We run assembly and packing lines in our own plants and repair the machines on them ourselves. We want a four-axis SCARA robot to move parts between fixtures and conveyors, 500 a year.

1. Reach 650 mm, vertical stroke 210 mm, payload 15 kg. Tool and part may have 0.4 kg m² about the tool's axis.
2. It must also work as near as 270 mm to the shoulder axis, over an arc of 270°, and bring the tool face down to 250 mm above the table.
3. Speeds with light parts, at least: shoulder 400°/s, elbow 600°/s, lift 1.4 m/s, tool rotation 2,000°/s. With 15 kg the shoulder must still reach 350°/s.
4. It returns to a taught point within ±0.02 mm in the plane.
5. Our tables have four M12 holes on 330 x 184 mm and two 6 mm dowels on the long centreline, 267 mm apart, the front one 40 mm behind the front screws. Free table area is 420 x 270 mm, and the space under and beside the tables is taken.
6. Tools fit ISO 9409-1-50-4-M6. They need four 6 mm air lines and at least 16 signal wires at the arm. Nothing may hang outside the arm.
7. Supply is 230 V single phase, 1,500 W, and 24 V DC. Indoors, dry, IP20. No fans or filters to clean.
8. Two-channel stop of category 1 to IEC 60204-1, with all axes at rest in 0.3 s. The load must not drop when power fails.
9. Mass up to 55 kg.
10. Any circuit board can be changed from behind with the robot bolted down.
11. Price aim 14,000 euros each, tooling included.
12. We expect a builder of automation equipment with its own machining, welding, sheet-metal work and assembly, and outside suppliers for castings, forgings, extrusions, plastics, printed parts, electronics and drives.

The designer's answer:

**What 15 kg at 650 mm asks**

The load that sizes this arm is 15 kg swinging at full reach. I design for 400°/s with that load (6.98 rad/s), above the 350 asked. The part then pulls outward with 15 x 6.98² x 0.65 = 475 N. With the elbow at a right angle, the same speed puts 15 x 6.98² x 0.375 x 0.275 = 75 N m on the elbow from the part alone.

I split the reach into 375 and 275 mm. Two links of 325 mm would fold in closer, but the part's inertia about the elbow would be (325/275)² = 1.4 times as large. With the elbow bent 140°, my split brings the tool to 241 mm from the shoulder axis, which is near enough.

For the vertical axis I could raise the whole arm on a column. That means holding about 39 kg, or 383 N. A quill at the end of the arm holds only the part and itself, about 16.3 kg or 160 N. So the quill moves and the arm stays at one height.

The controller goes into the base. A cabinet has no place at these tables, and it would add an enclosure and long motor cables to the price.

**Two hollow joints**

One arcminute of play at 650 mm is 0.19 mm, nearly ten times the allowed error, so ordinary planetary gears are out for shoulder and elbow. I buy hollow strain wave gears with built-in crossed roller bearings. Both joints use the same frameless 750 W motor: 2.4 N m, 7.2 N m peak, 6,000 rpm. At 80:1 the shoulder turns at 450°/s. The elbow at 80:1 would miss its 600°/s, so it gets 50:1 and 720°/s. At 6,000 rpm I take the oil-lubricated gears, rated for 7,000 and 7,500 rpm. Each joint therefore needs a shaft seal, O-rings, a breather and a drain valve.

With 15 kg I stop from 400°/s at 30 rad/s², in 0.23 s. The part has 15 x 0.65² = 6.3 kg m² about the shoulder, and I estimate 5 more for the arm and the tool, so the shoulder gear sees about 340 N m of its 395 N m peak. The elbow is tighter. With the outer link's own mass I estimate 113 N m at steady speed, against a peak of 127 N m.

All lines run through the middle of the joints. A sleeve of 28 mm stands in each motor shaft's 29 mm bore. Its own 25 mm bore takes four air tubes, three motor leads, a bus cable, a 19-core user cable and an earth wire. Together they fill 47% of it (sum of d² = 291 against 625). Saddles above and below each joint make the bundle twist between them.

Neither joint has a brake, since neither can fall. Steel stops with urethane buffers stand 1° past the working range.

**One shaft that lifts and turns**

The quill is a bought ball screw spline, 25 mm across with a lead of 25 mm. A separate screw beside a spline would need a second shaft and a crosshead. The price of the single shaft is coupling: for a pure turn, the lift motor must turn the screw nut along with the spline nut. Full lift and full turn together ask 5,240 rpm of that motor, which runs to 6,000.

At the bottom of the stroke the tool face hangs 268 mm below the spline nut. During a stop, 15 x 0.65 x 30 = 293 N act at right angles to the 475 N, which makes 560 N together. They bend the quill with 150 N m, about 135 MPa on a plain 25/18 tube and about 233 MPa on the 22.4 mm core under the ball grooves. Whether the hardened steel carries that, with notch effect and fatigue, is still to be worked out. These figures hold with the load's centre at the tool face; each 100 mm lower adds 56 N m.

The lift motor is a 400 W servo with a brake, driving the screw nut by a belt of 32 to 40 teeth. The axis is rated for 350 N continuously and 590 N at peak. Its 1.6 N m brake holds 1.6 x 1.25 x 2π / 0.025 = 503 N.

The same motor without a gear would give the tool 3.8 x 44/32 = 5.2 N m, or 13 rad/s² with 0.4 kg m². That takes nearly 3 s to reach 2,000°/s. So the roll motor has a built-on 8:1 planetary gear. Its axis peaks at 30 N m, or 75 rad/s². The belt then pulls 860 N, so it is 20 mm wide with carbon cord. Its rating for that pull is still to be checked.

**Castings that 500 a year can pay for**

The inner link has to resist twist. With the elbow at a right angle the part twists it with 40 N m. A closed box with 6 mm walls, about 160 x 76 mm, lets the tool sink about 0.03 mm from that; an open channel of the same wall would give millimetres. The opening under the elbow costs some of this stiffness. Milled from solid, the link would start as a 32 kg block. Pressure die casting would need steel dies too dear for 500 a year. So base, inner link and outer frame are sand castings in A356, cored where they are hollow and milled only at their seats. In iron they would weigh more than twice as much, and the mass limit would go.

The two finned base panels are gravity die cast, as their fins pull straight out of a metal mould. The cover over the outer link is moulded in PC-ABS with a 3 mm wall. It is a dear tool, but the cover is large and curved and rides at the end of the arm. Motor housings, pulleys and metal rings are turned from 6061. Brackets and plates are laser cut, so they need no tools.

The four power modules are screwed to the finned rear panel, which carries their heat outside without a fan. The braking resistor and the rectifier lie on the base's floor.

**Putting it together and getting back in**

The shoulder drive is built on its mount and lowered into the base from above. The inner link follows, then the outer frame with both nuts, belts and quill already in it. The elbow motor goes in from the top, and the harness is threaded before its plugs are wired. The rear panel then closes the base, and cover, quill rings and tool flange come last. The rear panel's leads hang in loops, so it comes out 90 mm with everything plugged in. The shoulder's drain valve is reached through the same opening.

**Against the brief**

- Reach, stroke: met, 650 and 210 mm. Payload and tool inertia: the drives carry them by calculation; the quill's fatigue and the nuts' bearings under the side load are to be worked out, then tested.
- Working area: met, in to 241 mm and over 270°; close in, near each end of the arc, the elbow must bend toward that end. Behind that the base is in the way. The tool face comes down to 213 mm.
- Light-part speeds: met by motor speed and ratio, with 450°/s, 720°/s, 1.58 m/s and 2,400°/s.
- Shoulder speed with 15 kg: 400°/s by calculation, to be tested because of the elbow gear's small margin, once its load in a stop is settled.
- Repeatability: to be tested.
- Table: the base fits the holes and takes 373 x 240 mm of the 420 x 270. If your holes lie in the middle of that area, 18 mm are left behind the base for the plugs; whether they fit must be drawn with their cables.
- Tool face, four air lines, 19 wires: met. Nothing outside: met up to the ports on the arm; from there the tool's own lines run in the open. They can go down the quill's 18 mm bore if the tool is open in the middle, but they nearly fill it, so their wear as the tool turns is to be tested. A loop above the arm stays; will you allow it?
- Supply: voltages met; 1,500 W depends on the cycle and is to be tested.
- IP20: to be tested with the probe. No fans: met; the temperature inside is to be tested. Filters: only the sintered ones in the two breathers, whose maker must confirm that they need no cleaning.
- Stop: two channels, with a ramp of 0.25 s at most, to be tested. If the 24 V fails at speed, shoulder and elbow coast; it needs a reserve for the ramp, which isn't in the model yet. With the largest tool, 75 rad/s² stops the roll in that time only from about 1,000°/s, so the controller keeps it below that. Load held: the lift's brake holds 503 N against 160 N, while the roll motor's brake keeps the quill from turning; the grip of the tool flange's clamp is to be tested.
- Mass: not shown; my estimate of 50 kg leaves only 5 kg, so it must be summed part by part.
- Boards from behind: missed, by one board. Amplifier and control boards come out with the rear panel, and the safety board comes through the opening. The supply board's front screws lie 148 mm inside, where a key may not reach them. So the board stands on a 3 mm plate, whose two screws are only 24 mm inside, and both lift out together over the sill of the opening. The plastic ring under the arm keeps fingers away from the shoulder stop. It has no light, as that would put a board there, and the display alone shows the robot's state. What remains is a small encoder board under the arm's cover. May it be changed from above, with the cover off?
- Price: not costed; quotes and tooling must be added up. The built-in controller, sand castings, shared joint motor and laser-cut parts serve it.

The weak spots stay open. A stop from full speed with the elbow bent loads the elbow gear for a moment with an estimated 174 N m (186 with the largest tool), above its repeated peak of 127 N m. Moves that brake as hard do so every cycle, so the controller must brake them more gently there. The stops must be counted against the momentary rating, or the gear must grow. The shoulder buffers take 15 J, or 80°/s with 15 kg. After a full-speed run into them with a failed drive, stop and gear must be renewed. Such a drive can go on to the motor's full 450°/s, where the blow has (450/80)² = 32 times the energy the buffers take, and a stop that breaks would let the arm swing on at people. So the stops of both joints, their screws and what they strike must be sized to hold the arm even then, which may cost a few degrees of swing. The roll axis is limited by software only. The first castings of the base and both finned panels should be checked for shrinkage, at the base's front shoulder and in the fins.

**What comes next**

The model that follows doesn't have the stronger stops yet.

1. Stops: work them out, then prove them at full speed. This holds up the release.
2. Your two answers: these hold it up as well, as a no to either changes the design.
3. The 24 V reserve, the room for the plugs, and the open sums for elbow gear, quill, nut bearings, roll belt, mass and price: they too come before the release.

design.py (build123d, millimetres) builds the pieces and their assembly, and ends with product, the parts list, where each made piece names the folder of its shop programs. Its other words: bodies: what moves as one, the first standing still; joins: how the copies of a body hold; joints: a tree, each at 0 in the pose drawn; stops: copies that meet at the end of a range; couples: gears, screws, belts and cables; cables: drawn only; order: each copy with the way it comes from, and how far; show: about six seconds of the product at work; stands: false if it is held, hung or bolted down; mounted: what a wall, door or bench holds; yearly: how many are made in a year; spec: the ratings, loads, sizes and flows of such a product; drives: what moves each axis; tools: tool points with their payload; unit: two parts of one bought reducer or screw. Part 1 of 5:

FILE: design.py
"""Four-axis SCARA robot with its controller in the base: 650 mm reach, 210 mm stroke, 15 kg payload."""
import math
from bisect import bisect
from functools import cache
from itertools import accumulate
from typing import NamedTuple

from build123d import *


UP, DOWN, FORE, AFT, LEFT, RIGHT = (0, 0, 1), (0, 0, -1), (1, 0, 0), (-1, 0, 0), (0, 1, 0), (0, -1, 0)
PITCH = {3: 0.5, 4: 0.7, 5: 0.8, 6: 1.0, 10: 1.0, 12: 1.0, 20: 1.0}  # ISO 261: coarse for screws, fine for the ports
CLEARANCE = {3: 3.4, 4: 4.5, 5: 5.5, 6: 6.6}  # ISO 273 medium
SINK = {3: 6.72, 4: 8.96}  # heads to ISO 10642
DRILL_POINT = 140
LEAD_IN = 0.5
SLIP, WIDE_SLIP = 0.04, 0.16  # comes off a spigot; off one that meets a milled bore
TIGHT = 0.02  # comes off the hole of a pressed pin
DRAFT = 2
KEY_HOLE = 6.5  # lets an M3 screw and its key through
LOCK_WASHER = {4: (7, 4.3, 0.5), 6: (10, 6.4, 0.7)}  # ribbed spring washers, series S, as they lie pressed flat: outside, bore, thickness


class Holes(NamedTuple):
    """Holes of one size: their mouths, the way in, and the depth of the full diameter or of the thread."""
    at: list
    way: tuple
    d: float
    depth: float
    kind: str = "drilled"
    through: bool = True
    counterbore: tuple = (0, 0)
    sink: float = 0
    point: float = DRILL_POINT

    @property
    def core(self):
        return round(self.d - PITCH[self.d], 1) if self.kind == "tapped" else self.d

    @property
    def drilled(self):
        return self.depth + (0 if self.through else 3 * PITCH[self.d] if self.kind == "tapped" else 1 if self.kind == "reamed" else 0)


class Round(NamedTuple):
    """A corner of a profile that an arc leads to; a positive radius turns clockwise."""
    r: float
    z: float
    radius: float


def ring(count, circle, z, start=0, x=0):
    return [(x + circle / 2 * math.cos(a), circle / 2 * math.sin(a), z) for a in (math.radians(start + 360 * k / count) for k in range(count))]


def pairs(*spots):
    """Each place and its mirror image across the middle plane."""
    return [(x, side * y, z) for x, y, z in spots for side in (1, -1)]


def at_height(spots, z):
    return [(x, y, z) for x, y, _ in spots]


def at_depth(spots, x):
    return [(x, y, z) for _, y, z in spots]


def tapped(at, way, d, depth, through=False):
    return Holes(at, way, d, depth, "tapped", through)


def slope(degrees):
    return math.tan(math.radians(degrees))


# ---- Axes
INNER_REACH, OUTER_REACH = 375, 275
SHOULDER_ANGLE = -3.5
SHOULDER_SWING, ELBOW_SWING, ROLL_SWING = 152, 140, 360
STROKE, LEAD = 210, 25
OVERSWING, OVERTRAVEL = 1, 2  # from the end of a range to its buffer, in degrees and in millimetres
ZERO_PIN = 4  # a gauge pin of this size goes through shoulder and elbow where they stand at zero

# ---- Sculpted bodies. A row is one line round the body, see outline() and section().
PANEL_SLOPE, PLATEAU_X, COVER_TOP = 24, 32, 778
FOOT, NECK_Z, HUB_Z, HUB_TOP, CAP_TOP = 27, 380, 392, 506, 519
ELBOW_TOP, FRAME_Z, BELLY_Z, SEAM_Z = 503, 506, 521, 570


def level(z, x0, xa, xb, x1, wa, wb, waist=0, n0=2, n1=2, sweep=0):
    return (x0, xa, xb, x1, wa, wb, waist, n0, n1, sweep, z, z, z, z)


def plateau(x):
    return COVER_TOP - (x - PLATEAU_X) * slope(PANEL_SLOPE)


BASE_ROWS = [
    *(level(z, front, 0, -118, -250, 120, 113, 0, 9, 3, 26) for z, front in ((-12, 106), (55, 101), (145, 100), (235, 104), (300, 112))),
    (117, 0, -118, -250, 119.5, 112.5, 0, 7, 3, 26, 328, 326, 328, 332),
    (118, 0, -116, -246, 116, 108, 0, 5, 3, 23, 344, 342, 345, 350),
    (114, 0, -108, -232, 110, 98, 0, 3.6, 2.6, 15, 354, 354, 356, 363),
    (105, 0, -70, -195, 103, 94, 0, 2.6, 2.1, 6, 361, 362, 363, 368),
    (96, 0, -20, -125, 96, 95.5, 0, 2.1, 2, 0, 369, 370, 370, 371),
    level(NECK_Z, 92, 0, -0.5, -92, 92, 92)]
BASE_ROOM_ROWS = [level(z, 90, 0, -118, rear, wa, wb, 0, 9, 3) for z, rear, wa, wb in (
    (10, -238, 105, 98), (17, -242, 111, 104), (170, -242, 111, 104), (300, -242, 111, 104), (324, -242, 110, 103), (339, -236, 105, 96), (349, -222, 96, 82), (355, -205, 80, 58), (359, -195, 50, 30))]
BEAM_DRAFT, BEAM_BLEND = 1.2, 12
BEAM_ROWS = [
    (5, 504, 5, 397, 0.33, 88, 2.4, 2.1, 0),
    (90, 504.5, 90, 396, 0.33, 89, 2.4, 2.1, 90.2),
    (96, 503, 96, 404, 0.33, 92, 2.5, 2.2, 96.5),
    (102, 499.5, 102, 412, 0.33, 92.5, 2.6, 2.4, 103),
    (111, 496.5, 111, 417, 0.34, 92, 2.8, 2.7, 116),
    (128, 495, 128, 419, 0.34, 90, 3, 3, 150),
    (170, 495, 170, 419, 0.34, 85.5, 3, 3, 400),
    (230, 495, 230, 419, 0.34, 81, 3, 3, 0),
    (273, 495, 290, 419, 0.34, 77.5, 3, 3, 0),
    (286, 495.2, 340, 419, 0.38, 75, 3, 3, 0),
    (294, 496, 384, 421, 0.45, 73.3, 2.8, 3, 0),
    (299, 497.5, 416, 431, 0.49, 72.3, 2.5, 2.8, 0),
    (302.5, 499.2, 434, 454, 0.5, 71.3, 2.25, 2.4, 0),
    (304.8, 501.2, 441, 479, 0.5, 70.2, 2.08, 2.1, 0),
    (306, ELBOW_TOP, 444, ELBOW_TOP, 0.5, 69, 2, 2, 0)]
BEAM_ROOM_ROWS = [(x, top, x, low, mid, half, 3, 3, 0) for x, top, low, mid, half in (
    (55, 489, 425, 0.34, 84), (128, 489, 425, 0.34, 83.5), (230, 489, 425, 0.34, 75), (285, 488, 425, 0.34, 70), (325, 478, 425, 0.4, 65), (365, 468, 426, 0.4, 60), (395, 465, 430, 0.4, 48), (414, 463, 438, 0.4, 28))]
HUB_SIDE = [(93, HUB_Z - 12), (95.5, 430), (97, 468), (96, 492), (90.5, HUB_TOP + 14)]
FRAME_ROWS = [level(z, x0, 0, OUTER_REACH, x1, wa, wb, waist, 2, n1) for z, x0, x1, wa, wb, waist, n1 in (
    (FRAME_Z, -68.5, 323, 68.5, 49, 22, 2.2), (515, -69.5, 326, 70, 52, 14, 2.15), (524, -71.5, 329, 72.5, 54.5, 5, 2.15), (534, -75.5, 332, 77, 57, 1, 2.2),
    (546, -84, 335, 84.5, 60, 0, 2.2), (559, -93, 338, 93, 63, 0, 2.3), (SEAM_Z, -96, 340, 96, 64.5, 0, 2.3))]
FRAME_FLOOR = 527
FRAME_ROOM_ROWS = [level(z, x0, 0, OUTER_REACH, x1, wa, wb, waist, 2, n1) for z, x0, x1, wa, wb, waist, n1 in (
    (FRAME_FLOOR, -62, 321, 63, 46, 4, 2.1), (531, -67, 325, 68, 50, 2, 2.2), (546, -76.5, 329, 77, 54, 0, 2.2), (559, -86, 332, 86, 57, 0, 2.3), (SEAM_Z, -90, 334, 90, 58.5, 0, 2.3), (SEAM_Z + 8, -91, 335, 91, 59.5, 0, 2.3))]
FRAME_NECKS = [(0, 69.3, 96, 36), (OUTER_REACH, 46.5, 80, 46)]  # place, radius at the foot and at the belly, radius of the blend
COVER_ROWS = [
    level(SEAM_Z, -97.5, 0, OUTER_REACH, 342, 97.5, 66, 0, 2, 2.3),
    (-96, 0, OUTER_REACH, 340.5, 96, 64.8, 0, 2, 2.3, 0, 606, 606, 588, 584),
    (-90, 0, OUTER_REACH, 337.5, 90.5, 62.5, 0, 2, 2.3, 0, 648, 640, 602, 595),
    (-82, 0, OUTER_REACH, 334, 86, 60, 0, 2, 2.3, 0, 675, 659, 612, 604),
    (-72, 0, OUTER_REACH, 332, 81.5, 58.6, 0, 2.1, 2.3, 0, 686, 666, 616, 608),
    (-62, 0, OUTER_REACH, 330, 78.5, 57.2, 0, 2.2, 2.3, 0, 699, 678, 620, 612),
    (-52, 5, OUTER_REACH, 324, 75.5, 53, 0, 2.3, 2.4, 0, 736, 718, 631, 622),
    (-43.5, 10, OUTER_REACH, 317, 72, 48, 0, 2.4, 2.4, 0, 762, 745, 640, 630),
    (-33, 15, 270, 305, 65, 41, 0, 2.4, 2.4, 0, 771, 757, 649, 640),
    (-6, 35, 222, 252, 54, 38, 0, 2.2, 2.2, 0, 776, 761, 674, 663),
    (19, 55, 180, 211, 45, 36, 0, 2, 2.2, 0, 777.5, 762, 700, 685)]
PLATEAU_ROW = level(0, PLATEAU_X, 68, 168, 201, 39, 34, 0, 2, 2.2)

# ---- Base
BASE_REAR, REAR_FLANGE, FRONT_WALL, FRONT_PAD, DECK_Z, FLOOR = -193, 12, (49, 56.5), 58, 345, 10
BOLT_Y, BOLT_X = 92, (120, -210)
FOOT_HOLES = Holes(pairs(*((x, BOLT_Y, 0) for x in BOLT_X)), UP, 14, FOOT + 2)  # for M12
FOOT_DOWELS = Holes([(80, 0, 0), (-187, 0, 0)], UP, 6, 10, "reamed", False)
FRONT_LUG = [(40, 64), (100, 64), (104, 72), (136, 74), (136, 109), (40, 117)]
REAR_LUG = [(-100, 77), (-100, 112), (-226, 107), (-226, 77)]
LUG_ROUND, LUG_FALL = 13, 1.2
FRONT_MOUTH = (103, 36, 337, 14, 36)  # half width, bottom, top, corner radii below and above
RIM_ROUND = 4
FRONT_WINDOW = (48, 56, 322, 12, 12)
REAR_MOUTH = [(67, 32), (67, 95), (71, 120), (71, 315), (48, 346), (20, 358)]
RECESS_RIM = [(-210, 308), (-30, 254), (-49, 28), (-210, 26)]
RECESS_FLOOR = [(-210, 292), (-60, 237), (-93, 42), (-210, 42)]
RECESS_ROUNDS = ((42, 14), (22, 5))
RECESS_Y = ((124.5, 106), (108, 94))  # rim and floor, at the front and at the rear face
MOUNT_D, MOUNT_PILOT, MOUNT_SEAT, DECK_CIRCLE = 170, 114, 368, 154
DECK_SCREWS = tapped(ring(8, DECK_CIRCLE, MOUNT_SEAT), DOWN, 6, 13)
DOWEL, DOWEL_AT = (6, 16), ring(1, DECK_CIRCLE, MOUNT_SEAT, 67.5)  # clocks the shoulder on the base
DECK_DOWEL = Holes(DOWEL_AT, DOWN, DOWEL[0] - TIGHT, DOWEL[1] / 2, "reamed", False)
CHASSIS_AT = pairs((BASE_REAR, 60, 20), (BASE_REAR, 81, 122), (BASE_REAR, 74, 334))
CHASSIS_SCREWS = tapped(CHASSIS_AT, FORE, 5, REAR_FLANGE, True)
EARTH_SCREW = tapped([(BASE_REAR, 84, 63)], FORE, 5, 10)
WALL_EARTH_SCREWS = tapped(pairs((FRONT_WALL[1], 58, 100)), AFT, 5, FRONT_WALL[1] - FRONT_WALL[0], True)  # one for the inlet, one for the arm
FRONT_AT = pairs((FRONT_PAD, 58, 80), (FRONT_PAD, 58, 290))
FRONT_HOLES = Holes(FRONT_AT, AFT, CLEARANCE[5], FRONT_PAD - FRONT_WALL[0])
PAD_D = 16
RESISTOR_X, RESISTOR_AT, RECTIFIER_X, RECTIFIER = 24, pairs((0, 44, 0)), -18, (28.5, 11)  # both lie on the floor, which takes their heat
RESISTOR_SCREWS = tapped([(RESISTOR_X + x, y, 0) for x, y, _ in RESISTOR_AT], UP, 4, FLOOR, True)
RECTIFIER_SCREW = tapped([(RECTIFIER_X, 0, 0)], UP, 5, FLOOR, True)
BOARD, AMPLIFIER_BOARD, BOARD_HOLES, BOARD_T = 120, 130, 110, 1.6
SHORT_SPACER, FLOOR_SPACER, LONG_SPACER = 10, 12, 50
BOARD_AT = [(side * BOARD_HOLES / 2, end * BOARD_HOLES / 2) for side in (1, -1) for end in (1, -1)]
SUPPLY_X, SAFETY_Z = -100, 175
# The supply board stands on a plate, whose two screws lie behind the board, where a key reaches them through the rear opening
SUPPLY_PLATE, SUPPLY_PLATE_AT = (136, 120, 3, 3), pairs((-69, 45, 0))  # length, width, thickness, corner radius; screws from the board's middle
SUPPLY_HOLES = Holes([(x, y, 0) for x, y in BOARD_AT], UP, CLEARANCE[3], SUPPLY_PLATE[2], sink=SINK[3])
SUPPLY_PLATE_HOLES = Holes(at_height(SUPPLY_PLATE_AT, SUPPLY_PLATE[2]), DOWN, CLEARANCE[3], SUPPLY_PLATE[2])
SUPPLY_PLATE_SCREWS = tapped([(SUPPLY_X + x, y, 0) for x, y, _ in SUPPLY_PLATE_AT], UP, 3, FLOOR, True)
SAFETY_SCREWS = tapped([(FRONT_WALL[1], y, SAFETY_Z + z) for y, z in BOARD_AT], AFT, 3, FRONT_WALL[1] - FRONT_WALL[0], True)

# ---- Front panel, display
FRONT_GAP, PANEL_WALL, FRONT_SWEEP = 1.5, 5, 0.002
FRONT_FLOOR = [(25, 93), (145, 90), (240, 95), (300, 102), (345, 109)]  # height, x in the middle
FRONT_FINS = [(53, 129), (73, 123), (92, 115)]  # y, x of the knee
FIN_LINE = [(30, -33), (250, -2), (262, -0.8), (272, -1), (284, -4), (342, -29)]  # height, x from the knee
FIN_TIP = 5.5
BEZEL_X, BEZEL_Z, BEZEL = 114, 242.5, (60, 106, 3, 4)  # width, height, thickness, corner radius
RIDGE = [(30, 97), (60, 96), (120, 106), (184, BEZEL_X), (301, BEZEL_X), (322, 108), (342, 109)]
RIDGE_HALF = (33, 41)
BEZEL_AT = [(side * 23, end * 46, BEZEL[2]) for side in (1, -1) for end in (1, -1)]
BEZEL_HOLES = Holes(BEZEL_AT, DOWN, CLEARANCE[3], BEZEL[2], sink=SINK[3])
SCREEN, SCREEN_UP, BUTTON_UP, BUTTON_HOLE = (37, 49), 11.5, -35.5, 16.2
BEZEL_PLANE = Plane((BEZEL_X - BEZEL[2], 0, BEZEL_Z), LEFT, FORE)
BEZEL_SCREWS = tapped([(BEZEL_X - BEZEL[2], y, BEZEL_Z + z) for y, z, _ in BEZEL_AT], AFT, 3, 6, True)
SCREEN_WINDOW, BUTTON_WINDOW = (44, 57, 4), 24
FRONT_SCREWS = tapped(FRONT_AT, FORE, 5, 12)

# ---- Rear chassis
CHASSIS_FACE, CHASSIS_INSIDE, FIN_X, BOARD_X = -217, -212, -236, -200
CHASSIS_OUTLINE = [(73, 7), (73, 87), (93, 120), (93, 338), (60, 353), (0, 365)]
NOTCH, NOTCH_X = (40, 316), -202  # half width, bottom
BAY_Z, BAY_MOUTH, BAY_FLOOR, BAY_X = 227, (130, 96, 22), (108, 70, 8), -205
BAY_WINDOW, BAY_BLOCK, BAY_ROOT = (102, 64, 4), (120, 78, 5), (144, 110, 26)
REAR_FINS = [*((y, 14, 174) for y in (0, 16, 32, 48)), (64, 27, 182), (80, 128, 324), (64, 272, 336), (48, 278, 338)]  # y, bottom, top
REAR_FIN_TIP, REAR_FIN_ROUND = 5.5, 28
CHASSIS_HOLES = Holes(at_depth(CHASSIS_AT, CHASSIS_FACE), FORE, CLEARANCE[5], BASE_REAR - CHASSIS_FACE, counterbore=(9.5, 10))
CHASSIS_LUG = (30, 30, 6)
CHASSIS_RELIEFS = Holes(CHASSIS_AT, AFT, 14, 5, through=False, point=118)
BAR_X, BAR_Z, BAR, BAR_Y = -232, 308, (112, 11, 3), 48
BAR_SCREWS = tapped(pairs((BAR_X, BAR_Y, BAR_Z)), FORE, 3, 7)
USER_PORT, AIR_PORT, SENSOR_PORT = 20, 10, 12
REAR_USER_HOLE = tapped([(NOTCH_X, 0, 345)], FORE, USER_PORT, PANEL_WALL, True)
REAR_AIR_HOLES = tapped(pairs((NOTCH_X, 21, 345), (NOTCH_X, 20, 328)), FORE, AIR_PORT, PANEL_WALL, True)
BOARD_Z = (102, 238)  # amplifier and control board
BOARD_SCREWS = tapped([(BOARD_X, y, mid + z) for mid in BOARD_Z for y, z in BOARD_AT], AFT, 3, 7)
CHASSIS_EARTH_SCREW = tapped([(BOARD_X, 30, 296)], AFT, 5, 9)
SINK_X, SINK_PAD = -208, (98, 84)
CELL, CELL_Z = (14.5, 25), 8.5  # IEC 14250
MODULE, MODULE_ROWS, MODULE_LEAN = (44.4, 22, 5.4), (41.5, 25.2), 0.85  # SDIP-25L: body; length and distance of its rows of leads; how far they lie off its middle
MODULE_AT, MODULE_SPAN = [(side * 25, end * 23) for side in (1, -1) for end in (1, -1)], 41
MODULE_SCREWS_AT = [(u + end * MODULE_SPAN / 2, v) for u, v in MODULE_AT for end in (1, -1)]
MODULE_PINS_AT = [(u + along, v + math.copysign(MODULE_LEAN + MODULE_ROWS[1] / 2, v)) for u, v in MODULE_AT for along in (0, *(end * (6.5 + 4.7 * k) for end in (1, -1) for k in range(4)))]
MODULE_SCREWS = tapped([(SINK_X, u, BOARD_Z[0] + v) for u, v in MODULE_SCREWS_AT], AFT, 3, 5.5)
PLATE = (120, 76, 3, 3)
PLATE_PLANE = Plane((BOARD_X + PLATE[2], 0, BAY_Z), RIGHT, AFT)
PLATE_AT = [(side * 54.5, end * 30, 0) for side in (1, -1) for end in (1, -1)]
PLATE_SCREWS = tapped([(BOARD_X, y, BAY_Z + z) for y, z, _ in PLATE_AT], AFT, 3, 7, True)
SMALL_SUB, LARGE_SUB = 25, 33.3  # screw spans of D-sub shells E and A, IEC 60807
SUB_BODY, SUB_CUT_OUT = (5.7, 10.7), (4.5, 11.4)  # of the rear shell and of its standard cut-out: so much shorter than the span, and so wide
SUBS = [(-40, 15, 90, SMALL_SUB), (-11, -21, 0, SMALL_SUB), (-21, 9, 90, LARGE_SUB), (-2, 9, 90, LARGE_SUB)]  # place, turn, span
SOCKETS = [(-38.5, -16.3, 17, 27), (20, 2, 18, 34), (41, 2, 14, 20)]  # Ethernet, mains and 24 V: place and cut-out
SOCKET_DEPTHS = (20, 14, 14)
JACK = [(11.9, 6.9), (6.3, 8.4), (4.1, 10)]  # the mouth of an RJ45 jack and the two steps for its latch, IEC 60603-7
PLATE_EARTH_SCREW = tapped([(30, -25, 0)], UP, 4, PLATE[2], True)

# ---- Guard ring, keeps fingers away from the shoulder stop
RING_D, RING_TOP, RING_WALL, RING_BORE = 184, 390, 3, 146
RING_AT = ring(4, 160, NECK_Z, 22.5)

# ---- Joint motor, the same in shoulder and elbow
NOSE_D, NOSE, MOTOR_FLANGE, SHIELD_T, FLANGE_T, MOTOR_D = 60, 26, 108, 10, 7, 86
GEAR_GAP = 34
FRONT_BEARING, FRONT_BEARING_Z = (40, 52, 7), -15  # 61808
REAR_BEARING, REAR_BEARING_Z = (35, 47, 7), 77  # 61807
SEAL = (45, 55, 6)  # DIN 3760
STATOR_D, ROTOR_D, ROTOR_BORE, STACK = 76, 48, 38, (18, 68)
SHAFT_BORE, SHAFT_PILOT, SHAFT_END, HOUSING_END, MOTOR_END = 29, 33, 100, 87, 107
CAP_BORE, HEAD_RECESS, SPIGOT_END = 66, 63, HOUSING_END + 2.5  # a spigot round the encoder's head centres the cap on the housing
CLIP_Z = FRONT_BEARING_Z + FRONT_BEARING[2]
SNAP_RING = (2.3, 1.5)  # width and thickness of the rings SB 52 and SW 40, which have no lugs
BORE_GROOVE, SHAFT_GROOVE = ((d, CLIP_Z, CLIP_Z + SNAP_RING[1] + 0.1) for d in (53.5, 38.5))
O_RING, O_RING_GROOVE = (57, 1.5), (57.6, -5.1, -3)
WAVE_RING, SHAFT_GLAND = (SEAL[0], 2.5), 49  # an O-ring in a rim of the shaft seals on the wave generator's hub, outside its screws
WAVE_NECK = 3.2  # the hub's length up to the wave bearing, which shuts the ring in
SHAFT_RIM, RIM_BREAK = (52, -GEAR_GAP - 2.8, -GEAR_GAP + 4), 0.3  # diameter, from, to
SHIELD_PROFILE = [(SEAL[1] / 2, -NOSE, LEAD_IN), ((NOSE_D - SLIP) / 2, -NOSE, LEAD_IN), ((NOSE_D - SLIP) / 2, 0), (MOTOR_FLANGE / 2, 0, LEAD_IN), (MOTOR_FLANGE / 2, SHIELD_T, LEAD_IN),
                  ((STATOR_D - SLIP) / 2, SHIELD_T), ((STATOR_D - SLIP) / 2, SHIELD_T + 2, LEAD_IN), (FRONT_BEARING[1] / 2, SHIELD_T + 2, 1), (FRONT_BEARING[1] / 2, FRONT_BEARING_Z),
                  (24, FRONT_BEARING_Z), (24, SEAL[2] - NOSE), (SEAL[1] / 2, SEAL[2] - NOSE)]
HOUSING_PROFILE = [(STATOR_D / 2, SHIELD_T, LEAD_IN), (MOTOR_FLANGE / 2, SHIELD_T, LEAD_IN), (MOTOR_FLANGE / 2, SHIELD_T + FLANGE_T, LEAD_IN), (MOTOR_D / 2, SHIELD_T + FLANGE_T),
                   (MOTOR_D / 2, HOUSING_END, LEAD_IN), ((CAP_BORE - SLIP) / 2, HOUSING_END), ((CAP_BORE - SLIP) / 2, SPIGOT_END, LEAD_IN), (HEAD_RECESS / 2, SPIGOT_END), (HEAD_RECESS / 2, HOUSING_END),
                   (21.5, HOUSING_END, LEAD_IN), (21.5, REAR_BEARING_Z + REAR_BEARING[2] + 0.5), (REAR_BEARING[1] / 2, REAR_BEARING_Z + REAR_BEARING[2] + 0.5),
                   (REAR_BEARING[1] / 2, REAR_BEARING_Z, LEAD_IN), (36.5, REAR_BEARING_Z), (36.5, STACK[1]), (STATOR_D / 2, STACK[1])]
PILOT_PLAY = 0.06  # the pilot is milled; within its play the wave generator centres itself in the gear before its screws are drawn
SHAFT_RECESS = [((SHAFT_PILOT - PILOT_PLAY) / 2, SHAFT_RIM[1], LEAD_IN), ((SHAFT_PILOT - PILOT_PLAY) / 2, -GEAR_GAP), (SHAFT_GLAND / 2, -GEAR_GAP), (SHAFT_GLAND / 2, SHAFT_RIM[1], RIM_BREAK)]
SHAFT_PROFILE = [(SHAFT_BORE / 2, SHAFT_RIM[1], LEAD_IN), *SHAFT_RECESS, *((SHAFT_RIM[0] / 2, z, LEAD_IN) for z in SHAFT_RIM[1:]), (SEAL[0] / 2, SHAFT_RIM[2]),
                 (SEAL[0] / 2, -19, LEAD_IN), (21.5, -19), (21.5, FRONT_BEARING_Z), (FRONT_BEARING[0] / 2, FRONT_BEARING_Z), (FRONT_BEARING[0] / 2, -3), (19.75, -2), (19.75, STACK[0]),
                 ((ROTOR_BORE - SLIP) / 2, STACK[0]), ((ROTOR_BORE - SLIP) / 2, REAR_BEARING_Z, 0.3), (REAR_BEARING[0] / 2, REAR_BEARING_Z), (REAR_BEARING[0] / 2, SHAFT_END, LEAD_IN), (SHAFT_BORE / 2, SHAFT_END, LEAD_IN)]
SLEEVE_D, SLEEVE_BORE, SLEEVE_LENGTH, SLEEVE_FLANGE = 28, 25, 185, (46, 4)
SLEEVE_SEAT, CAP_WALL = 28.5, 6
SLEEVE_PILOT = 4  # this length under the flange fits the seat and centres the sleeve in the rotor shaft
ENCODER_CAP_PROFILE = [(CAP_BORE / 2, HOUSING_END, LEAD_IN), (MOTOR_D / 2, HOUSING_END, LEAD_IN), (MOTOR_D / 2, MOTOR_END, 1), (SLEEVE_SEAT / 2, MOTOR_END, LEAD_IN), (SLEEVE_SEAT / 2, MOTOR_END - CAP_WALL), (CAP_BORE / 2, MOTOR_END - CAP_WALL)]
SLEEVE_PROFILE = [(SLEEVE_BORE / 2, -SLEEVE_LENGTH, LEAD_IN), (SLEEVE_D / 2, -SLEEVE_LENGTH, LEAD_IN), (SLEEVE_D / 2, -SLEEVE_PILOT - LEAD_IN), ((SLEEVE_SEAT - SLIP) / 2, -SLEEVE_PILOT), ((SLEEVE_SEAT - SLIP) / 2, 0),
                  (SLEEVE_FLANGE[0] / 2, 0, LEAD_IN), (SLEEVE_FLANGE[0] / 2, SLEEVE_FLANGE[1], LEAD_IN), (SLEEVE_BORE / 2, SLEEVE_FLANGE[1], 1.5)]
MOTOR_CIRCLE, WAVE_CIRCLE = 97, 39
MOTOR_AT, TIE_AT, CAP_AT, SLEEVE_AT = ring(4, MOTOR_CIRCLE, 0, 45), ring(2, MOTOR_CIRCLE, 0, 90), ring(4, 76, 0, 45), ring(3, 38, 0, 60)
SHIELD_HOLES = [Holes(at_height(MOTOR_AT, SHIELD_T), DOWN, CLEARANCE[5], SHIELD_T), tapped(at_height(TIE_AT, SHIELD_T), DOWN, 4, SHIELD_T, True)]
HOUSING_MOUNT_HOLES = Holes(at_height(MOTOR_AT, SHIELD_T + FLANGE_T), DOWN, CLEARANCE[5], FLANGE_T)
HOUSING_TIE_HOLES = Holes(at_height(TIE_AT, SHIELD_T + FLANGE_T), DOWN, CLEARANCE[4], FLANGE_T)
HOUSING_EARTH_SCREW = tapped(ring(1, MOTOR_CIRCLE, SHIELD_T + FLANGE_T, 180), DOWN, 4, FLANGE_T, True)
HEAD_SCREWS = tapped(ring(2, 54, HOUSING_END, 90), DOWN, 3, 6)
HOUSING_CAP_SCREWS = tapped(at_height(CAP_AT, HOUSING_END), DOWN, 3, 6)
LEAD_HOLE, MOTOR_LEAD = 8, 5.5
MOTOR_LEAD_HOLE = Holes([(-MOTOR_D / 2, 0, 72.5)], FORE, LEAD_HOLE, 7)
ENCODER_LEAD_HOLE = Holes([(-MOTOR_D / 2, 0, 94)], FORE, LEAD_HOLE, 10.5)
WAVE_SCREWS = tapped(ring(4, WAVE_CIRCLE, -GEAR_GAP, 45), UP, 3, 7)
CAP_HOLES = Holes(at_height(CAP_AT, MOTOR_END), DOWN, CLEARANCE[3], MOTOR_END - HOUSING_END)
CAP_SLEEVE_SCREWS = tapped(at_height(SLEEVE_AT, MOTOR_END), DOWN, 3, CAP_WALL, True)
REAR_FOOT_AT = pairs((29, 9, MOTOR_END))
CAP_FOOT_SCREWS = tapped(REAR_FOOT_AT, DOWN, 4, CAP_WALL, True)
SLEEVE_HOLES = Holes(at_height(SLEEVE_AT, SLEEVE_FLANGE[1]), DOWN, CLEARANCE[3], SLEEVE_FLANGE[1])


# ---- Strain wave gears
class Gear(NamedTuple):
    ratio: int
    outer: float
    spline: float
    wave: float
    height: float
    ring: float
    pilot: float
    inner_circle: float
    inner_screw: int
    outer_circle: float
    outer_screw: int
    first_screw: float
    port_circle: float
    port_turn: float


class Stop(NamedTuple):
    """A steel lug on a gear's output ring, with a buffer on each flank; its middle lies along x, and z = 0 on the ring's face."""
    gear: Gear
    middle: float
    outer: float
    height: float
    meets: float  # a buffer's face is parallel to the radius at this angle,
    behind: float  # and lies so far behind it
    buffer: tuple  # width, height, thickness
    buffer_at: tuple  # radius and height of its middle

    def on_flank(self, side, along):
        a, off = math.radians(self.meets), -self.behind - self.buffer[2]
        return along * math.cos(a) - off * math.sin(a), side * (along * math.sin(a) + off * math.cos(a))


SHOULDER_GEAR = Gear(80, 142, 110, 80, 42, 28, 90, 100, 5, 132, 6, 0, 68, 90)
ELBOW_GEAR = Gear(50, 110, 85, 61, 34, 22, 68, 77, 4, 102, 4, 15, 54, -135)
MOUNT_LUG, STOP_PIN, STOP_PIN_CIRCLE = 9, (12, 32), 99  # what the buffers meet: half the angle of a lug on the mount, a pin in the outer frame
SHOULDER_STOP = Stop(SHOULDER_GEAR, 0, 144, 25, 180 - SHOULDER_SWING - OVERSWING - MOUNT_LUG, 0, (14, 16, 10), (64, 16.5))
ELBOW_STOP = Stop(ELBOW_GEAR, 180, 111.4, 16, 180 - ELBOW_SWING - OVERSWING, STOP_PIN[0] / 2, (10, 11, 10), (48, 10.5))
STOP_FOOT = (36, 3.5)  # the shoulder stop stands on an arc of this half angle and thickness, which reaches two more screws
SHOULDER_STOP_HOLE = Holes(ring(1, SHOULDER_GEAR.outer_circle, -SHOULDER_STOP.height), UP, CLEARANCE[6], SHOULDER_STOP.height, counterbore=(10.5, 7))
SHOULDER_FOOT_HOLES = Holes(pairs(*ring(1, SHOULDER_GEAR.outer_circle, -STOP_FOOT[1], 30)), UP, CLEARANCE[6], STOP_FOOT[1])
ELBOW_STOP_HOLES = Holes(pairs(*ring(1, ELBOW_GEAR.outer_circle, -ELBOW_STOP.height, 15)), UP, CLEARANCE[4], ELBOW_STOP.height, counterbore=(7.5, 6))
WAVE_HEIGHT, WAVE_HUB, SPIGOT, END_WALL = 14, 47, 2.5, 4
MOUNT_NECK, MOUNT_NECK_Z, MOUNT_NOTCH, LUG_TOP, ZERO_Z = 142, 386, 8, 404, 403
SHOULDER_MOTOR_Z, ELBOW_MOTOR_Z = 364, 534
SHOULDER_GEAR_Z, ELBOW_GEAR_Z = SHOULDER_MOTOR_Z + GEAR_GAP, ELBOW_MOTOR_Z - GEAR_GAP
MOUNT_OUTSIDE = [(NOSE_D / 2, SHOULDER_MOTOR_Z, 1), ((MOUNT_PILOT - WIDE_SLIP) / 2, SHOULDER_MOTOR_Z, LEAD_IN), ((MOUNT_PILOT - WIDE_SLIP) / 2, MOUNT_SEAT), (MOUNT_D / 2, MOUNT_SEAT, LEAD_IN), (MOUNT_D / 2, NECK_Z, LEAD_IN),
                 (MOUNT_NECK / 2, NECK_Z), (MOUNT_NECK / 2, LUG_TOP, LEAD_IN), (SHOULDER_GEAR.spline / 2 + 0.5, LUG_TOP)]
MOUNT_PROFILE = [*MOUNT_OUTSIDE, (SHOULDER_GEAR.spline / 2 + 0.5, SHOULDER_GEAR_Z), ((SHOULDER_GEAR.pilot - SLIP) / 2, SHOULDER_GEAR_Z),
                 ((SHOULDER_GEAR.pilot - SLIP) / 2, SHOULDER_GEAR_Z + SPIGOT, LEAD_IN), (NOSE_D / 2, SHOULDER_GEAR_Z + SPIGOT, LEAD_IN)]
LUG_FROM = SHOULDER_STOP.buffer_at[0] - SHOULDER_STOP.buffer[0] / 2  # the lug's flanks are flat from this radius on
MOUNT_GEAR_HOLES = Holes(ring(12, SHOULDER_GEAR.inner_circle, SHOULDER_MOTOR_Z), UP, CLEARANCE[5], GEAR_GAP, counterbore=(9.5, 13))
MOUNT_MOTOR_SCREWS = tapped(at_height(MOTOR_AT, SHOULDER_MOTOR_Z), UP, 5, 10)
MOUNT_DECK_HOLES = Holes(at_height(DECK_SCREWS.at, NECK_Z), DOWN, CLEARANCE[6], NECK_Z - MOUNT_SEAT, counterbore=(11, 6.5))
MOUNT_RING_SCREWS = tapped(RING_AT, DOWN, 3, 8)
MOUNT_DOWEL = Holes(at_height(DOWEL_AT, NECK_Z), DOWN, DOWEL[0], NECK_Z - MOUNT_SEAT, "reamed")

WEB_Z = SHOULDER_GEAR_Z + SHOULDER_GEAR.height
WEB_TOP, WEB_SEAT, SLEEVE_Z, HUB_ROOM, PILOT_DEPTH = 455, 453, 448, 170, 4
CAP_SEAT, SLEEVE_POCKET = 173, 50
WEB_HOLES = Holes(ring(12, SHOULDER_GEAR.outer_circle, WEB_TOP), DOWN, CLEARANCE[6], WEB_TOP - WEB_Z, counterbore=(11, WEB_TOP - WEB_SEAT))
WEB_KEY_HOLE = Holes(ring(1, WAVE_CIRCLE, SLEEVE_Z), DOWN, KEY_HOLE, SLEEVE_Z - WEB_Z)  # the wave generator's screws pass under it one by one
WEB_SLEEVE_SCREWS = tapped(at_height(SLEEVE_AT, SLEEVE_Z), DOWN, 3, SLEEVE_Z - WEB_Z, True)
WEB_EARTH_SCREW = tapped([(-42, 0, WEB_TOP)], DOWN, 5, 10)._replace(counterbore=(11, 1))
HUB_ZERO_HOLE = Holes([(-HUB_SIDE[1][0], 0, ZERO_Z)], FORE, ZERO_PIN, HUB_SIDE[1][0] - HUB_ROOM / 2, "reamed")  # the pin goes on into a slot in the lug of the mount
LID_AT, COLUMN_D = ring(4, 130, HUB_TOP, -15), 12
LID_SCREWS = tapped(LID_AT, DOWN, 4, 11)
SADDLE, SADDLE_SPAN = (12, 22, 24, 1.5, 52), 42  # length, inner width and height, thickness, width over the feet
HUB_SADDLE, HUB_PAD = (40, 0, 466), (14, 56)
HUB_SADDLE_SCREWS = tapped(pairs((HUB_SADDLE[0], SADDLE_SPAN / 2, HUB_SADDLE[2])), DOWN, 4, 9)
BRACKET_T, BRACKET_FOOT, BRACKET_SADDLE_Z = 3, 36, 16  # the bracket hangs under the shoulder motor, ends above the safety board's parts, and holds the harness still in the base
BRACKET_CORNER = 14  # cut off its foot, to clear the screws of the encoder cap
BRACKET_HOLES = Holes(at_height(REAR_FOOT_AT, BRACKET_T), DOWN, CLEARANCE[4], BRACKET_T)
BRACKET_SCREWS = tapped(pairs((SADDLE[2] / 2, SADDLE_SPAN / 2, BRACKET_SADDLE_Z)), FORE, 4, BRACKET_T, True)
ELBOW_WEB_Z = ELBOW_GEAR_Z - ELBOW_GEAR.height
ELBOW_WEB, ELBOW_BORE, ELBOW_HOLE, ELBOW_BLOCK = 10, 116, 48, 132
ELBOW_SCREWS = tapped(ring(12, ELBOW_GEAR.outer_circle, ELBOW_WEB_Z, ELBOW_GEAR.first_screw, INNER_REACH), DOWN, 4, 9)
ELBOW_ZERO_AT = ring(1, 124, 0, -55)
LINK_ZERO_HOLE = Holes([(INNER_REACH + x, y, ELBOW_TOP) for x, y, _ in ELBOW_ZERO_AT], DOWN, ZERO_PIN, 6, "reamed", False)
RING_ZERO_HOLE = Holes(at_height(ELBOW_ZERO_AT, FRAME_Z), DOWN, CLEARANCE[ZERO_PIN], FRAME_Z - ELBOW_TOP)
HATCH_X, HATCH_Z, HATCH, HATCH_WAY, HATCH_FLOOR = 358, 425, (82, 72, 3, 24), (68, 55, 16), 430
HATCH_AT = pairs((-16, 31.5, 0), (16, 31.5, 0))
HATCH_SCREWS = tapped([(HATCH_X + x, y, HATCH_Z) for x, y, _ in HATCH_AT], UP, 3, 6)
HATCH_HOLES = Holes(at_height(HATCH_AT, -HATCH[2]), UP, CLEARANCE[3], HATCH[2], sink=SINK[3])
HATCH_SADDLE_X = -5
HATCH_SADDLE_HOLES = Holes(pairs((HATCH_SADDLE_X, SADDLE_SPAN / 2, -HATCH[2])), UP, CLEARANCE[4], HATCH[2], sink=SINK[4])
LID_PROFILE = [(0, 512), (52, 512), (56, HUB_TOP), (80, HUB_TOP), (81, HUB_TOP - 2.5), ((CAP_SEAT - 0.2) / 2, HUB_TOP - 2.5, LEAD_IN), ((CAP_SEAT - 0.2) / 2, HUB_TOP), (92.5, HUB_TOP, LEAD_IN), (92.5, 508), (91.5, 509), Round(0, CAP_TOP, -424)]
LID_HOLES = Holes(at_height(LID_AT, 516), DOWN, CLEARANCE[4], 516 - HUB_TOP, counterbore=(7.5, 7))
ELBOW_RING_PROFILE = [(56, ELBOW_TOP - 5), (ELBOW_BORE / 2 + 0.04, ELBOW_TOP - 5, LEAD_IN), (ELBOW_BORE / 2 + 0.04, ELBOW_TOP), (66, ELBOW_TOP), (66, FRAME_Z - 0.6, 0.3), (56, FRAME_Z - 0.6, LEAD_IN)]

QUILL_D, QUILL_BORE, QUILL_Z, HELIX_Z, BALL = 25, 18, (322, 767), (449, 774), 4  # the helix runs out at the top, where the screw nut goes on
HELIX_TURN, SPLINE_TURNS = 63, (16, 44)  # where the helix begins, and where the first pair of spline grooves lies
QUILL_GROOVE = (23.9, 763, 764.3)  # for a circlip DIN 471 25 x 1.2, which backs the collar
NUT_SEAT, NUT_FLANGE, NUT_CIRCLE, NUT_D, NUT_SCREW_CIRCLE = 56, (72, 6), 64, 43.5, 36  # ball screw spline 2525 of the compact type, whose support balls run on the nut itself
SPLINE_NUT_Z, SPLINE_SEAT_Z, SPLINE_BOSS = (481.5, 548.5), 510.5, (76, 528)
SCREW_NUT_Z, BRIDGE_Z = (567, 622), (590, 606)
BELT_PITCH, BELT_BACK, PITCH_LINE = 5, 1.6, 0.57  # HTD 5M
TOOTH_DEPTH, GROOVE_ROUND, GROOVE_FLARE, TIP_ROUND = 2.2, 1.55, 6, 0.45  # the groove of an HTD 5M pulley


class Belt(NamedTuple):
    motor_teeth: int
    nut_teeth: int
    length: int
    width: int
    face: int
    z: float

    @property
    def motor_x(self):
        small, large = (teeth * BELT_PITCH / math.pi for teeth in self[:2])
        free = self.length - math.pi * (small + large) / 2
        return OUTER_REACH - (free + math.sqrt(free ** 2 - 2 * (large - small) ** 2)) / 4


def tip_radius(teeth):
    return teeth * BELT_PITCH / (2 * math.pi) - PITCH_LINE


LIFT_BELT, ROLL_BELT = Belt(32, 40, 425, 12, 14, 556.5), Belt(32, 44, 565, 20, 22, 531.5)
ROLL_HEAD_RATIO, ROLL_HEAD_LENGTH = 8, 41  # the gear that is built on the roll motor, whose shaft is the sun
OUTPUT_D, OUTPUT_Z, OUTPUT_CIRCLE = 40, -7.5, 31.5  # its flange, ISO 9409-1-31.5-4-M5
SERVO, SERVO_LENGTH, SERVO_FLANGE, SERVO_PILOT, SERVO_CIRCLE, SERVO_SHAFT, KEY = 60, 114, 7, 50, 70, (14, 30), 5  # frame 60, key to DIN 6885
KEYWAY, KEYWAY_TO = KEY + 0.06, SERVO_SHAFT[0] / 2 + 2.3  # the free fit D10 of DIN 6885; a set screw holds the pulley against its play
SERVO_AT = ring(4, SERVO_CIRCLE, 0, 45)
MOTOR_PLATE, SLOT_AT, SLOT_TRAVEL = (62, 100, 5, 6), pairs((18, 41, 0), (-18, 41, 0)), 4
LIFT_PLATE_Z, ROLL_PLATE_Z, POST_D = SEAM_Z, 554, 14
MOTOR_SCREWS = tapped(at_height(SERVO_AT, MOTOR_PLATE[2]), DOWN, 5, MOTOR_PLATE[2], True)
# A cam, turned by a 1/4 inch square drive, pushes on an ear of the roll motor's plate and tightens its belt
CAM_D, CAM_THROW, CAM_SQUARE, CAM_AT, EAR_Y = 24, 3, (6.5, 5.5), (-1, -63.5), -70
PULLEY_FLANGE = (2.5, 1)  # a flange's height over the teeth, and its thickness


def pulley_profile(teeth, face, inside):
    """The blank of a pulley: its flange lies under z = 0, its teeth above."""
    tip = tip_radius(teeth)
    return [(tip + PULLEY_FLANGE[0], -PULLEY_FLANGE[1]), (tip + PULLEY_FLANGE[0], 0), (tip, 0), (tip, face, LEAD_IN), *inside]


LIFT_MOTOR_PULLEY = pulley_profile(LIFT_BELT.motor_teeth, LIFT_BELT.face, [(SERVO_SHAFT[0] / 2, z, LEAD_IN) for z in (LIFT_BELT.face, -PULLEY_FLANGE[1])])
ROLL_PULLEY_Z, LIFT_PULLEY_Z = ROLL_BELT.z - 1, LIFT_BELT.z + LIFT_BELT.width + 1
ROLL_WEB = (SPLINE_NUT_Z[1] - ROLL_PULLEY_Z, SPLINE_NUT_Z[1] - ROLL_PULLEY_Z + 4)

LIFT_WEB = (LIFT_PULLEY_Z - SCREW_NUT_Z[0], LIFT_PULLEY_Z - SCREW_NUT_Z[0] + 4)
ROLL_NUT_PULLEY = pulley_profile(ROLL_BELT.nut_teeth, ROLL_BELT.face, [(13.5, ROLL_WEB[1]), (13.5, ROLL_WEB[0]), (NUT_D / 2, ROLL_WEB[0]), (NUT_D / 2, -PULLEY_FLANGE[1], LEAD_IN)])
LIFT_NUT_PULLEY = pulley_profile(LIFT_BELT.nut_teeth, LIFT_BELT.face, [(23.5, LIFT_BELT.face, LEAD_IN), (23.5, LIFT_WEB[1]), (13.5, LIFT_WEB[1]), (13.5, LIFT_WEB[0]), (NUT_D / 2, LIFT_WEB[0]), (NUT_D / 2, -PULLEY_FLANGE[1], LEAD_IN)])
ROLL_PULLEY_HOLES, LIFT_PULLEY_HOLES = (Holes(ring(4, NUT_SCREW_CIRCLE, web[1], 45), DOWN, CLEARANCE[5], web[1] - web[0]) for web in (ROLL_WEB, LIFT_WEB))
OUTPUT_WEB = (ROLL_PULLEY_Z + ROLL_BELT.face - ROLL_PLATE_Z - MOTOR_PLATE[2] - OUTPUT_Z, ROLL_BELT.face)
ROLL_MOTOR_PULLEY = pulley_profile(ROLL_BELT.motor_teeth, ROLL_BELT.face, [(9.5, OUTPUT_WEB[1], LEAD_IN), (9.5, OUTPUT_WEB[0]), (OUTPUT_D / 2, OUTPUT_WEB[0]), (OUTPUT_D / 2, -PULLEY_FLANGE[1], LEAD_IN)])
OUTPUT_PULLEY_HOLES = Holes(ring(4, OUTPUT_CIRCLE, OUTPUT_WEB[1], 45), DOWN, CLEARANCE[5], OUTPUT_WEB[1] - OUTPUT_WEB[0], counterbore=(9.5, 8))
LIFT_SET_SCREW = tapped([(-tip_radius(LIFT_BELT.motor_teeth), 0, LIFT_BELT.face / 2)], FORE, 4, tip_radius(LIFT_BELT.motor_teeth) - SERVO_SHAFT[0] / 2 + 0.5, True)

FLANGE_Z, FLANGE_TOP, FLANGE_HUB, WASHER_T = 308, 358, 40, 3
FLANGE_PROFILE = [(15.75, FLANGE_Z, LEAD_IN), (31.5, FLANGE_Z, LEAD_IN), (31.5, 315, LEAD_IN), (29.5, 315), (29.5, 318, LEAD_IN), (FLANGE_HUB / 2 + 1, 318), (FLANGE_HUB / 2, 319), (FLANGE_HUB / 2, FLANGE_TOP, LEAD_IN),
                  (QUILL_D / 2, FLANGE_TOP, LEAD_IN), (QUILL_D / 2, QUILL_Z[0]), (QUILL_BORE / 2, QUILL_Z[0]), (QUILL_BORE / 2, FLANGE_Z + 6), (15.75, FLANGE_Z + 6)]  # ISO 9409-1-50-4-M6
FLANGE_GROOVE = (38.5, 324, 326)
TOOL_SCREWS = tapped(ring(4, 50, FLANGE_Z, 45), UP, 6, 10, True)
TOOL_DOWEL = Holes(ring(1, 50, FLANGE_Z), UP, 6, 10, "reamed")
SLIT, SLIT_END, CLAMP_SEAT = 2, 332, 5
SLIT_HOLE = Holes([(FLANGE_HUB / 2, 0, SLIT_END)], AFT, 7, 9)
COLLAR_D, COLLAR_Z = 44, 753
COLLAR_RECESS = 35  # room for the circlip
COLLAR_PROFILE = [(QUILL_D / 2, COLLAR_Z, LEAD_IN), (COLLAR_D / 2, COLLAR_Z, LEAD_IN), (COLLAR_D / 2, QUILL_Z[1], 1), (COLLAR_RECESS / 2, QUILL_Z[1], LEAD_IN), (COLLAR_RECESS / 2, QUILL_GROOVE[1]), (QUILL_D / 2, QUILL_GROOVE[1])]
FLANGE_TURN, COLLAR_TURN = 200, 75
FLANGE_KEY_TIP, FLANGE_KEY_TURN = 12, SPLINE_TURNS[1] + 240 - FLANGE_TURN  # two set screws stand in a spline groove
FLANGE_KEY = tapped([ring(1, FLANGE_HUB, z, FLANGE_KEY_TURN)[0] for z in (346, 326)], ring(1, 2, 0, FLANGE_KEY_TURN + 180)[0], 3, (FLANGE_HUB - QUILL_D) / 2 + 0.5, True)


def clamp_holes(x, heights, radius):
    """Screws across a slit that lies along +x: a counterbored hole on one side, the thread on the other."""
    return [Holes([(x, radius, z) for z in heights], RIGHT, CLEARANCE[4], radius, counterbore=(7.5, radius - CLAMP_SEAT)), tapped([(x, 0, z) for z in heights], RIGHT, 4, math.sqrt(radius ** 2 - (x - 2) ** 2), True)]


FLANGE_CLAMP, COLLAR_CLAMP = clamp_holes(16.2, (351, 342), FLANGE_HUB / 2), clamp_holes(18, ((COLLAR_Z + QUILL_GROOVE[1]) / 2,), COLLAR_D / 2)
EXIT_D, EXIT_BORE, LOWER_CUP, SCOOP_Z, COVER_WALL = 52, 27, 478, 644, 3
RISE = LOWER_CUP - FLANGE_TOP - WASHER_T
FALL = RISE - STROKE - 2 * OVERTRAVEL
UPPER_CUP = COLLAR_Z - WASHER_T + FALL
LOWER_RING_PROFILE = [(23, 469, LEAD_IN), (EXIT_D / 2, 469, LEAD_IN), (EXIT_D / 2, 483), (29, 483), Round(42, 499.5, 26), Round(46.5, FRAME_Z, -10), (NUT_FLANGE[0] / 2 + 0.1, FRAME_Z, LEAD_IN), (NUT_FLANGE[0] / 2 + 0.1, 500), (23, 500),
                      (23, LOWER_CUP + 3), (EXIT_BORE / 2, LOWER_CUP + 3), (EXIT_BORE / 2, LOWER_CUP), (23, LOWER_CUP)]
LOWER_RING_HOLES = Holes(ring(6, 80, 492, 30), UP, CLEARANCE[3], FRAME_Z - 492, counterbore=(6, 10))
UPPER_SPIGOT, UPPER_SPIGOT_Z = 32, 634
UPPER_RING_PROFILE = [(EXIT_BORE / 2, UPPER_SPIGOT_Z, LEAD_IN), (UPPER_SPIGOT / 2 - 0.2, UPPER_SPIGOT_Z, LEAD_IN), (UPPER_SPIGOT / 2 - 0.2, SCOOP_Z), (EXIT_D / 2, SCOOP_Z), (EXIT_D / 2, 659, LEAD_IN), (23, 659, LEAD_IN), (23, UPPER_CUP), (EXIT_BORE / 2, UPPER_CUP)]
UPPER_RING_SCREWS = tapped(ring(3, 41, SCOOP_Z), UP, 3, 6)
# The stop sleeve stands on the screw nut's bearing. It centres the upper ring and takes its load at the end of the stroke
STOP_SLEEVE_Z, STOP_SLEEVE_FLANGE, STOP_SLEEVE_TOP = BRIDGE_Z[1] + NUT_FLANGE[1], (78, 6), 638.5
STOP_SLEEVE_PROFILE = [(NUT_FLANGE[0] / 2 + 0.05, STOP_SLEEVE_Z - 2, LEAD_IN), (STOP_SLEEVE_FLANGE[0] / 2, STOP_SLEEVE_Z - 2, LEAD_IN), (STOP_SLEEVE_FLANGE[0] / 2, STOP_SLEEVE_Z + STOP_SLEEVE_FLANGE[1], LEAD_IN),
                       (EXIT_D / 2, STOP_SLEEVE_Z + STOP_SLEEVE_FLANGE[1]), (EXIT_D / 2, STOP_SLEEVE_TOP, LEAD_IN), (UPPER_SPIGOT / 2, STOP_SLEEVE_TOP, 1), (UPPER_SPIGOT / 2, UPPER_SPIGOT_Z - 0.3),
                       (EXIT_BORE / 2, UPPER_SPIGOT_Z - 0.3), (EXIT_BORE / 2, 629), (23, 629), (23, STOP_SLEEVE_Z), (NUT_FLANGE[0] / 2 + 0.05, STOP_SLEEVE_Z)]
STOP_SLEEVE_HOLES = Holes(ring(6, NUT_CIRCLE, STOP_SLEEVE_Z + STOP_SLEEVE_FLANGE[1]), DOWN, CLEARANCE[4], STOP_SLEEVE_FLANGE[1])

MOTOR_PAD, NUT_RECESS = 112, 73
LIP_TOP, LIP_INSET, LIP_END = 574, 2.2, 235  # a lip on the seam stands inside the cover as far as the bridge
FRAME_GEAR_HOLES = Holes(ring(12, ELBOW_GEAR.inner_circle, ELBOW_MOTOR_Z), DOWN, CLEARANCE[4], GEAR_GAP, counterbore=(8, 17))
FRAME_MOTOR_SCREWS = tapped(at_height(MOTOR_AT, ELBOW_MOTOR_Z), DOWN, 5, 10)
FRAME_STOP_HOLE = Holes(ring(1, STOP_PIN_CIRCLE, FRAME_Z), UP, STOP_PIN[0] - TIGHT, 19, "reamed", False)
FRAME_ZERO_HOLE = Holes(at_height(ELBOW_ZERO_AT, FRAME_Z), UP, ZERO_PIN, FRAME_FLOOR + 2 - FRAME_Z, "reamed")
SPLINE_SCREWS = tapped(ring(6, NUT_CIRCLE, SPLINE_SEAT_Z, 0, OUTER_REACH), UP, 4, 10)
FRAME_RING_SCREWS = tapped([(OUTER_REACH + x, y, FRAME_Z) for x, y, _ in LOWER_RING_HOLES.at], UP, 3, 7)
FRAME_CLAMP_HOLE = Holes([(OUTER_REACH - 41, 0, FRAME_Z)], UP, CLEARANCE[4], SPLINE_BOSS[1] - FRAME_Z)  # under the quill ring; a screw in it holds the nose while its seat is bored
LIFT_POSTS, ROLL_POSTS = (tapped([(belt.motor_x + x, y, z) for x, y, _ in SLOT_AT], DOWN, 5, 13) for belt, z in ((LIFT_BELT, LIFT_PLATE_Z), (ROLL_BELT, ROLL_PLATE_Z)))
FRAME_EARTH_SCREW = tapped([(33, 58, ROLL_PLATE_Z)], DOWN, 5, 9)
CAM_POST = tapped([(ROLL_BELT.motor_x + CAM_AT[0], CAM_AT[1] + CAM_THROW, ROLL_PLATE_Z)], DOWN, 5, 9)
BRIDGE_AT, BRIDGE_DOWELS_AT, BRIDGE_WAY = pairs((18, 45.5, 0), (-22, 48, 0)), pairs((-2, 48, 0)), 39.5
FRAME_BRIDGE_SCREWS = tapped([(OUTER_REACH + x, y, SEAM_Z) for x, y, _ in BRIDGE_AT], DOWN, 5, 11)
FRAME_DOWELS = Holes([(OUTER_REACH + x, y, SEAM_Z) for x, y, _ in BRIDGE_DOWELS_AT], DOWN, 4 - TIGHT, 7, "reamed", False)
BRIDGE_OUTLINE = [(-82, 18), (-48, 18), (-34, 40), (-30, 55), (6, 54.5), (25.5, 49.5), (39, 22)]
BRIDGE_HOLES = Holes(at_height(BRIDGE_AT, BRIDGE_Z[1]), DOWN, CLEARANCE[5], BRIDGE_Z[1] - SEAM_Z)
BRIDGE_DOWEL = Holes(at_height(BRIDGE_DOWELS_AT[:1], SEAM_Z), UP, 4, 7, "reamed", False)
BRIDGE_SLOT = (BRIDGE_DOWEL.d + SLIP, 5.5)  # width and length; the second dowel only clocks the bridge, in a slot that points at the first
BRIDGE_NUT_SCREWS = tapped(ring(6, NUT_CIRCLE, BRIDGE_Z[1]), DOWN, 4, 10)
FRONT_FOOT_AT = pairs((-46, 9, BRIDGE_Z[1]))
BRIDGE_FOOT_SCREWS = tapped(FRONT_FOOT_AT, DOWN, 4, 10)

# ---- Oil ports. Each gear has a breather at the top of its oil room, whose port also fills it, and a drain valve at the bottom.
# One port lies in the gear's end wall; from the other, a slanted way leads into the motor's bore, just past the motor's nose.
# A clear hose on the open valve, held up beside the joint, shows the level: the middle of the wave bearing, between whose balls oil and air pass. The balls are left out
OIL_PORT, OIL_THREAD, OIL_WAY, OIL_KEY_HOLE, OIL_SEAT = 5, 5.5, 3.5, 13, (12, 2)  # the seat is a spot face: diameter, depth
FITTING_ACROSS, BREATHER_LENGTH, VALVE_LENGTH = 8, 12, 30


def gear_port(gear):
    return tapped(ring(1, gear.port_circle, gear.height, gear.port_turn), DOWN, OIL_PORT, END_WALL, True)


def oil_way(port, z):
    """From the wall of the motor's bore at this height to the foot of the port."""
    foot = Vector(port.at[0]) + Vector(port.way) * port.drilled
    start = Vector(foot.X, foot.Y).normalized() * (NOSE_D / 2) + Vector(0, 0, z)
    way = (foot - start).normalized()
    return Holes([tuple(start - way * OIL_WAY / 2)], tuple(way), OIL_WAY, (foot - start).length + OIL_WAY / 2, through=False, point=118)


MOUNT_OIL_PORT = tapped(ring(1, 134, MOUNT_SEAT, 195), UP, OIL_PORT, OIL_THREAD)
MOUNT_OIL_WAY = oil_way(MOUNT_OIL_PORT, SHOULDER_MOTOR_Z + NOSE + 1)
DECK_OIL_HOLE = Holes(MOUNT_OIL_PORT.at, DOWN, OIL_KEY_HOLE, MOUNT_SEAT - DECK_Z)
WEB_OIL_HOLE = Holes(at_height(gear_port(SHOULDER_GEAR).at, WEB_TOP), DOWN, OIL_KEY_HOLE, WEB_TOP - WEB_Z)
ELBOW_OIL_HOLE = Holes(ring(1, ELBOW_GEAR.port_circle, ELBOW_WEB_Z, -ELBOW_GEAR.port_turn, INNER_REACH), DOWN, OIL_KEY_HOLE, ELBOW_WEB + 1)
FRAME_OIL_PORT = tapped(ring(1, 126, FRAME_FLOOR - OIL_SEAT[1], -75), DOWN, OIL_PORT, OIL_THREAD)
FRAME_OIL_SEAT = Holes(at_height(FRAME_OIL_PORT.at, ELBOW_MOTOR_Z), DOWN, OIL_SEAT[0], ELBOW_MOTOR_Z - FRAME_FLOOR + OIL_SEAT[1])
FRAME_OIL_WAY = oil_way(FRAME_OIL_PORT, ELBOW_MOTOR_Z - NOSE - 2.5)

# ---- Cover and user panel; on the plateau, x runs down the slope
PLATEAU = Plane((PLATEAU_X, 0, COVER_TOP), (math.cos(math.radians(PANEL_SLOPE)), 0, -math.sin(math.radians(PANEL_SLOPE))), (math.sin(math.radians(PANEL_SLOPE)), 0, math.cos(math.radians(PANEL_SLOPE))))
WINDOW = (42, 163, 31)  # from, to, width
PLATEAU_AT = pairs((42, 22, 0), (105, 26, 0), (165, 18, 0))
# Each cover screw tightens on a flanged metal sleeve that stands on the user panel and bears the preload. The flange lies flush in a counterbore and squeezes the plastic under it
COVER_SLEEVE, COVER_SLEEVE_BORE, COVER_SLEEVE_FLANGE, COVER_SLEEVE_PLAY = 8.5, 4.2, 12, 0.5
COVER_SEAT, COVER_SQUEEZE = 1.5, 0.05  # depth of the counterbore; the shank is so much shorter than the plastic under the flange is thick
COVER_SLEEVE_SHOULDER = -COVER_SEAT - COVER_SQUEEZE
COVER_SLEEVE_PROFILE = [(COVER_SLEEVE_BORE / 2, -COVER_WALL), (COVER_SLEEVE / 2, -COVER_WALL), (COVER_SLEEVE / 2, COVER_SLEEVE_SHOULDER), (COVER_SLEEVE_FLANGE / 2, COVER_SLEEVE_SHOULDER),
                        (COVER_SLEEVE_FLANGE / 2, 0), (SINK[4] / 2, 0), (COVER_SLEEVE_BORE / 2, (COVER_SLEEVE_BORE - SINK[4]) / 2)]
COVER_HOLES = Holes([tuple(PLATEAU.from_local_coords(p)) for p in PLATEAU_AT], tuple(-PLATEAU.z_dir), COVER_SLEEVE + COVER_SLEEVE_PLAY, COVER_WALL, counterbore=(COVER_SLEEVE_FLANGE + COVER_SLEEVE_PLAY, COVER_SEAT))
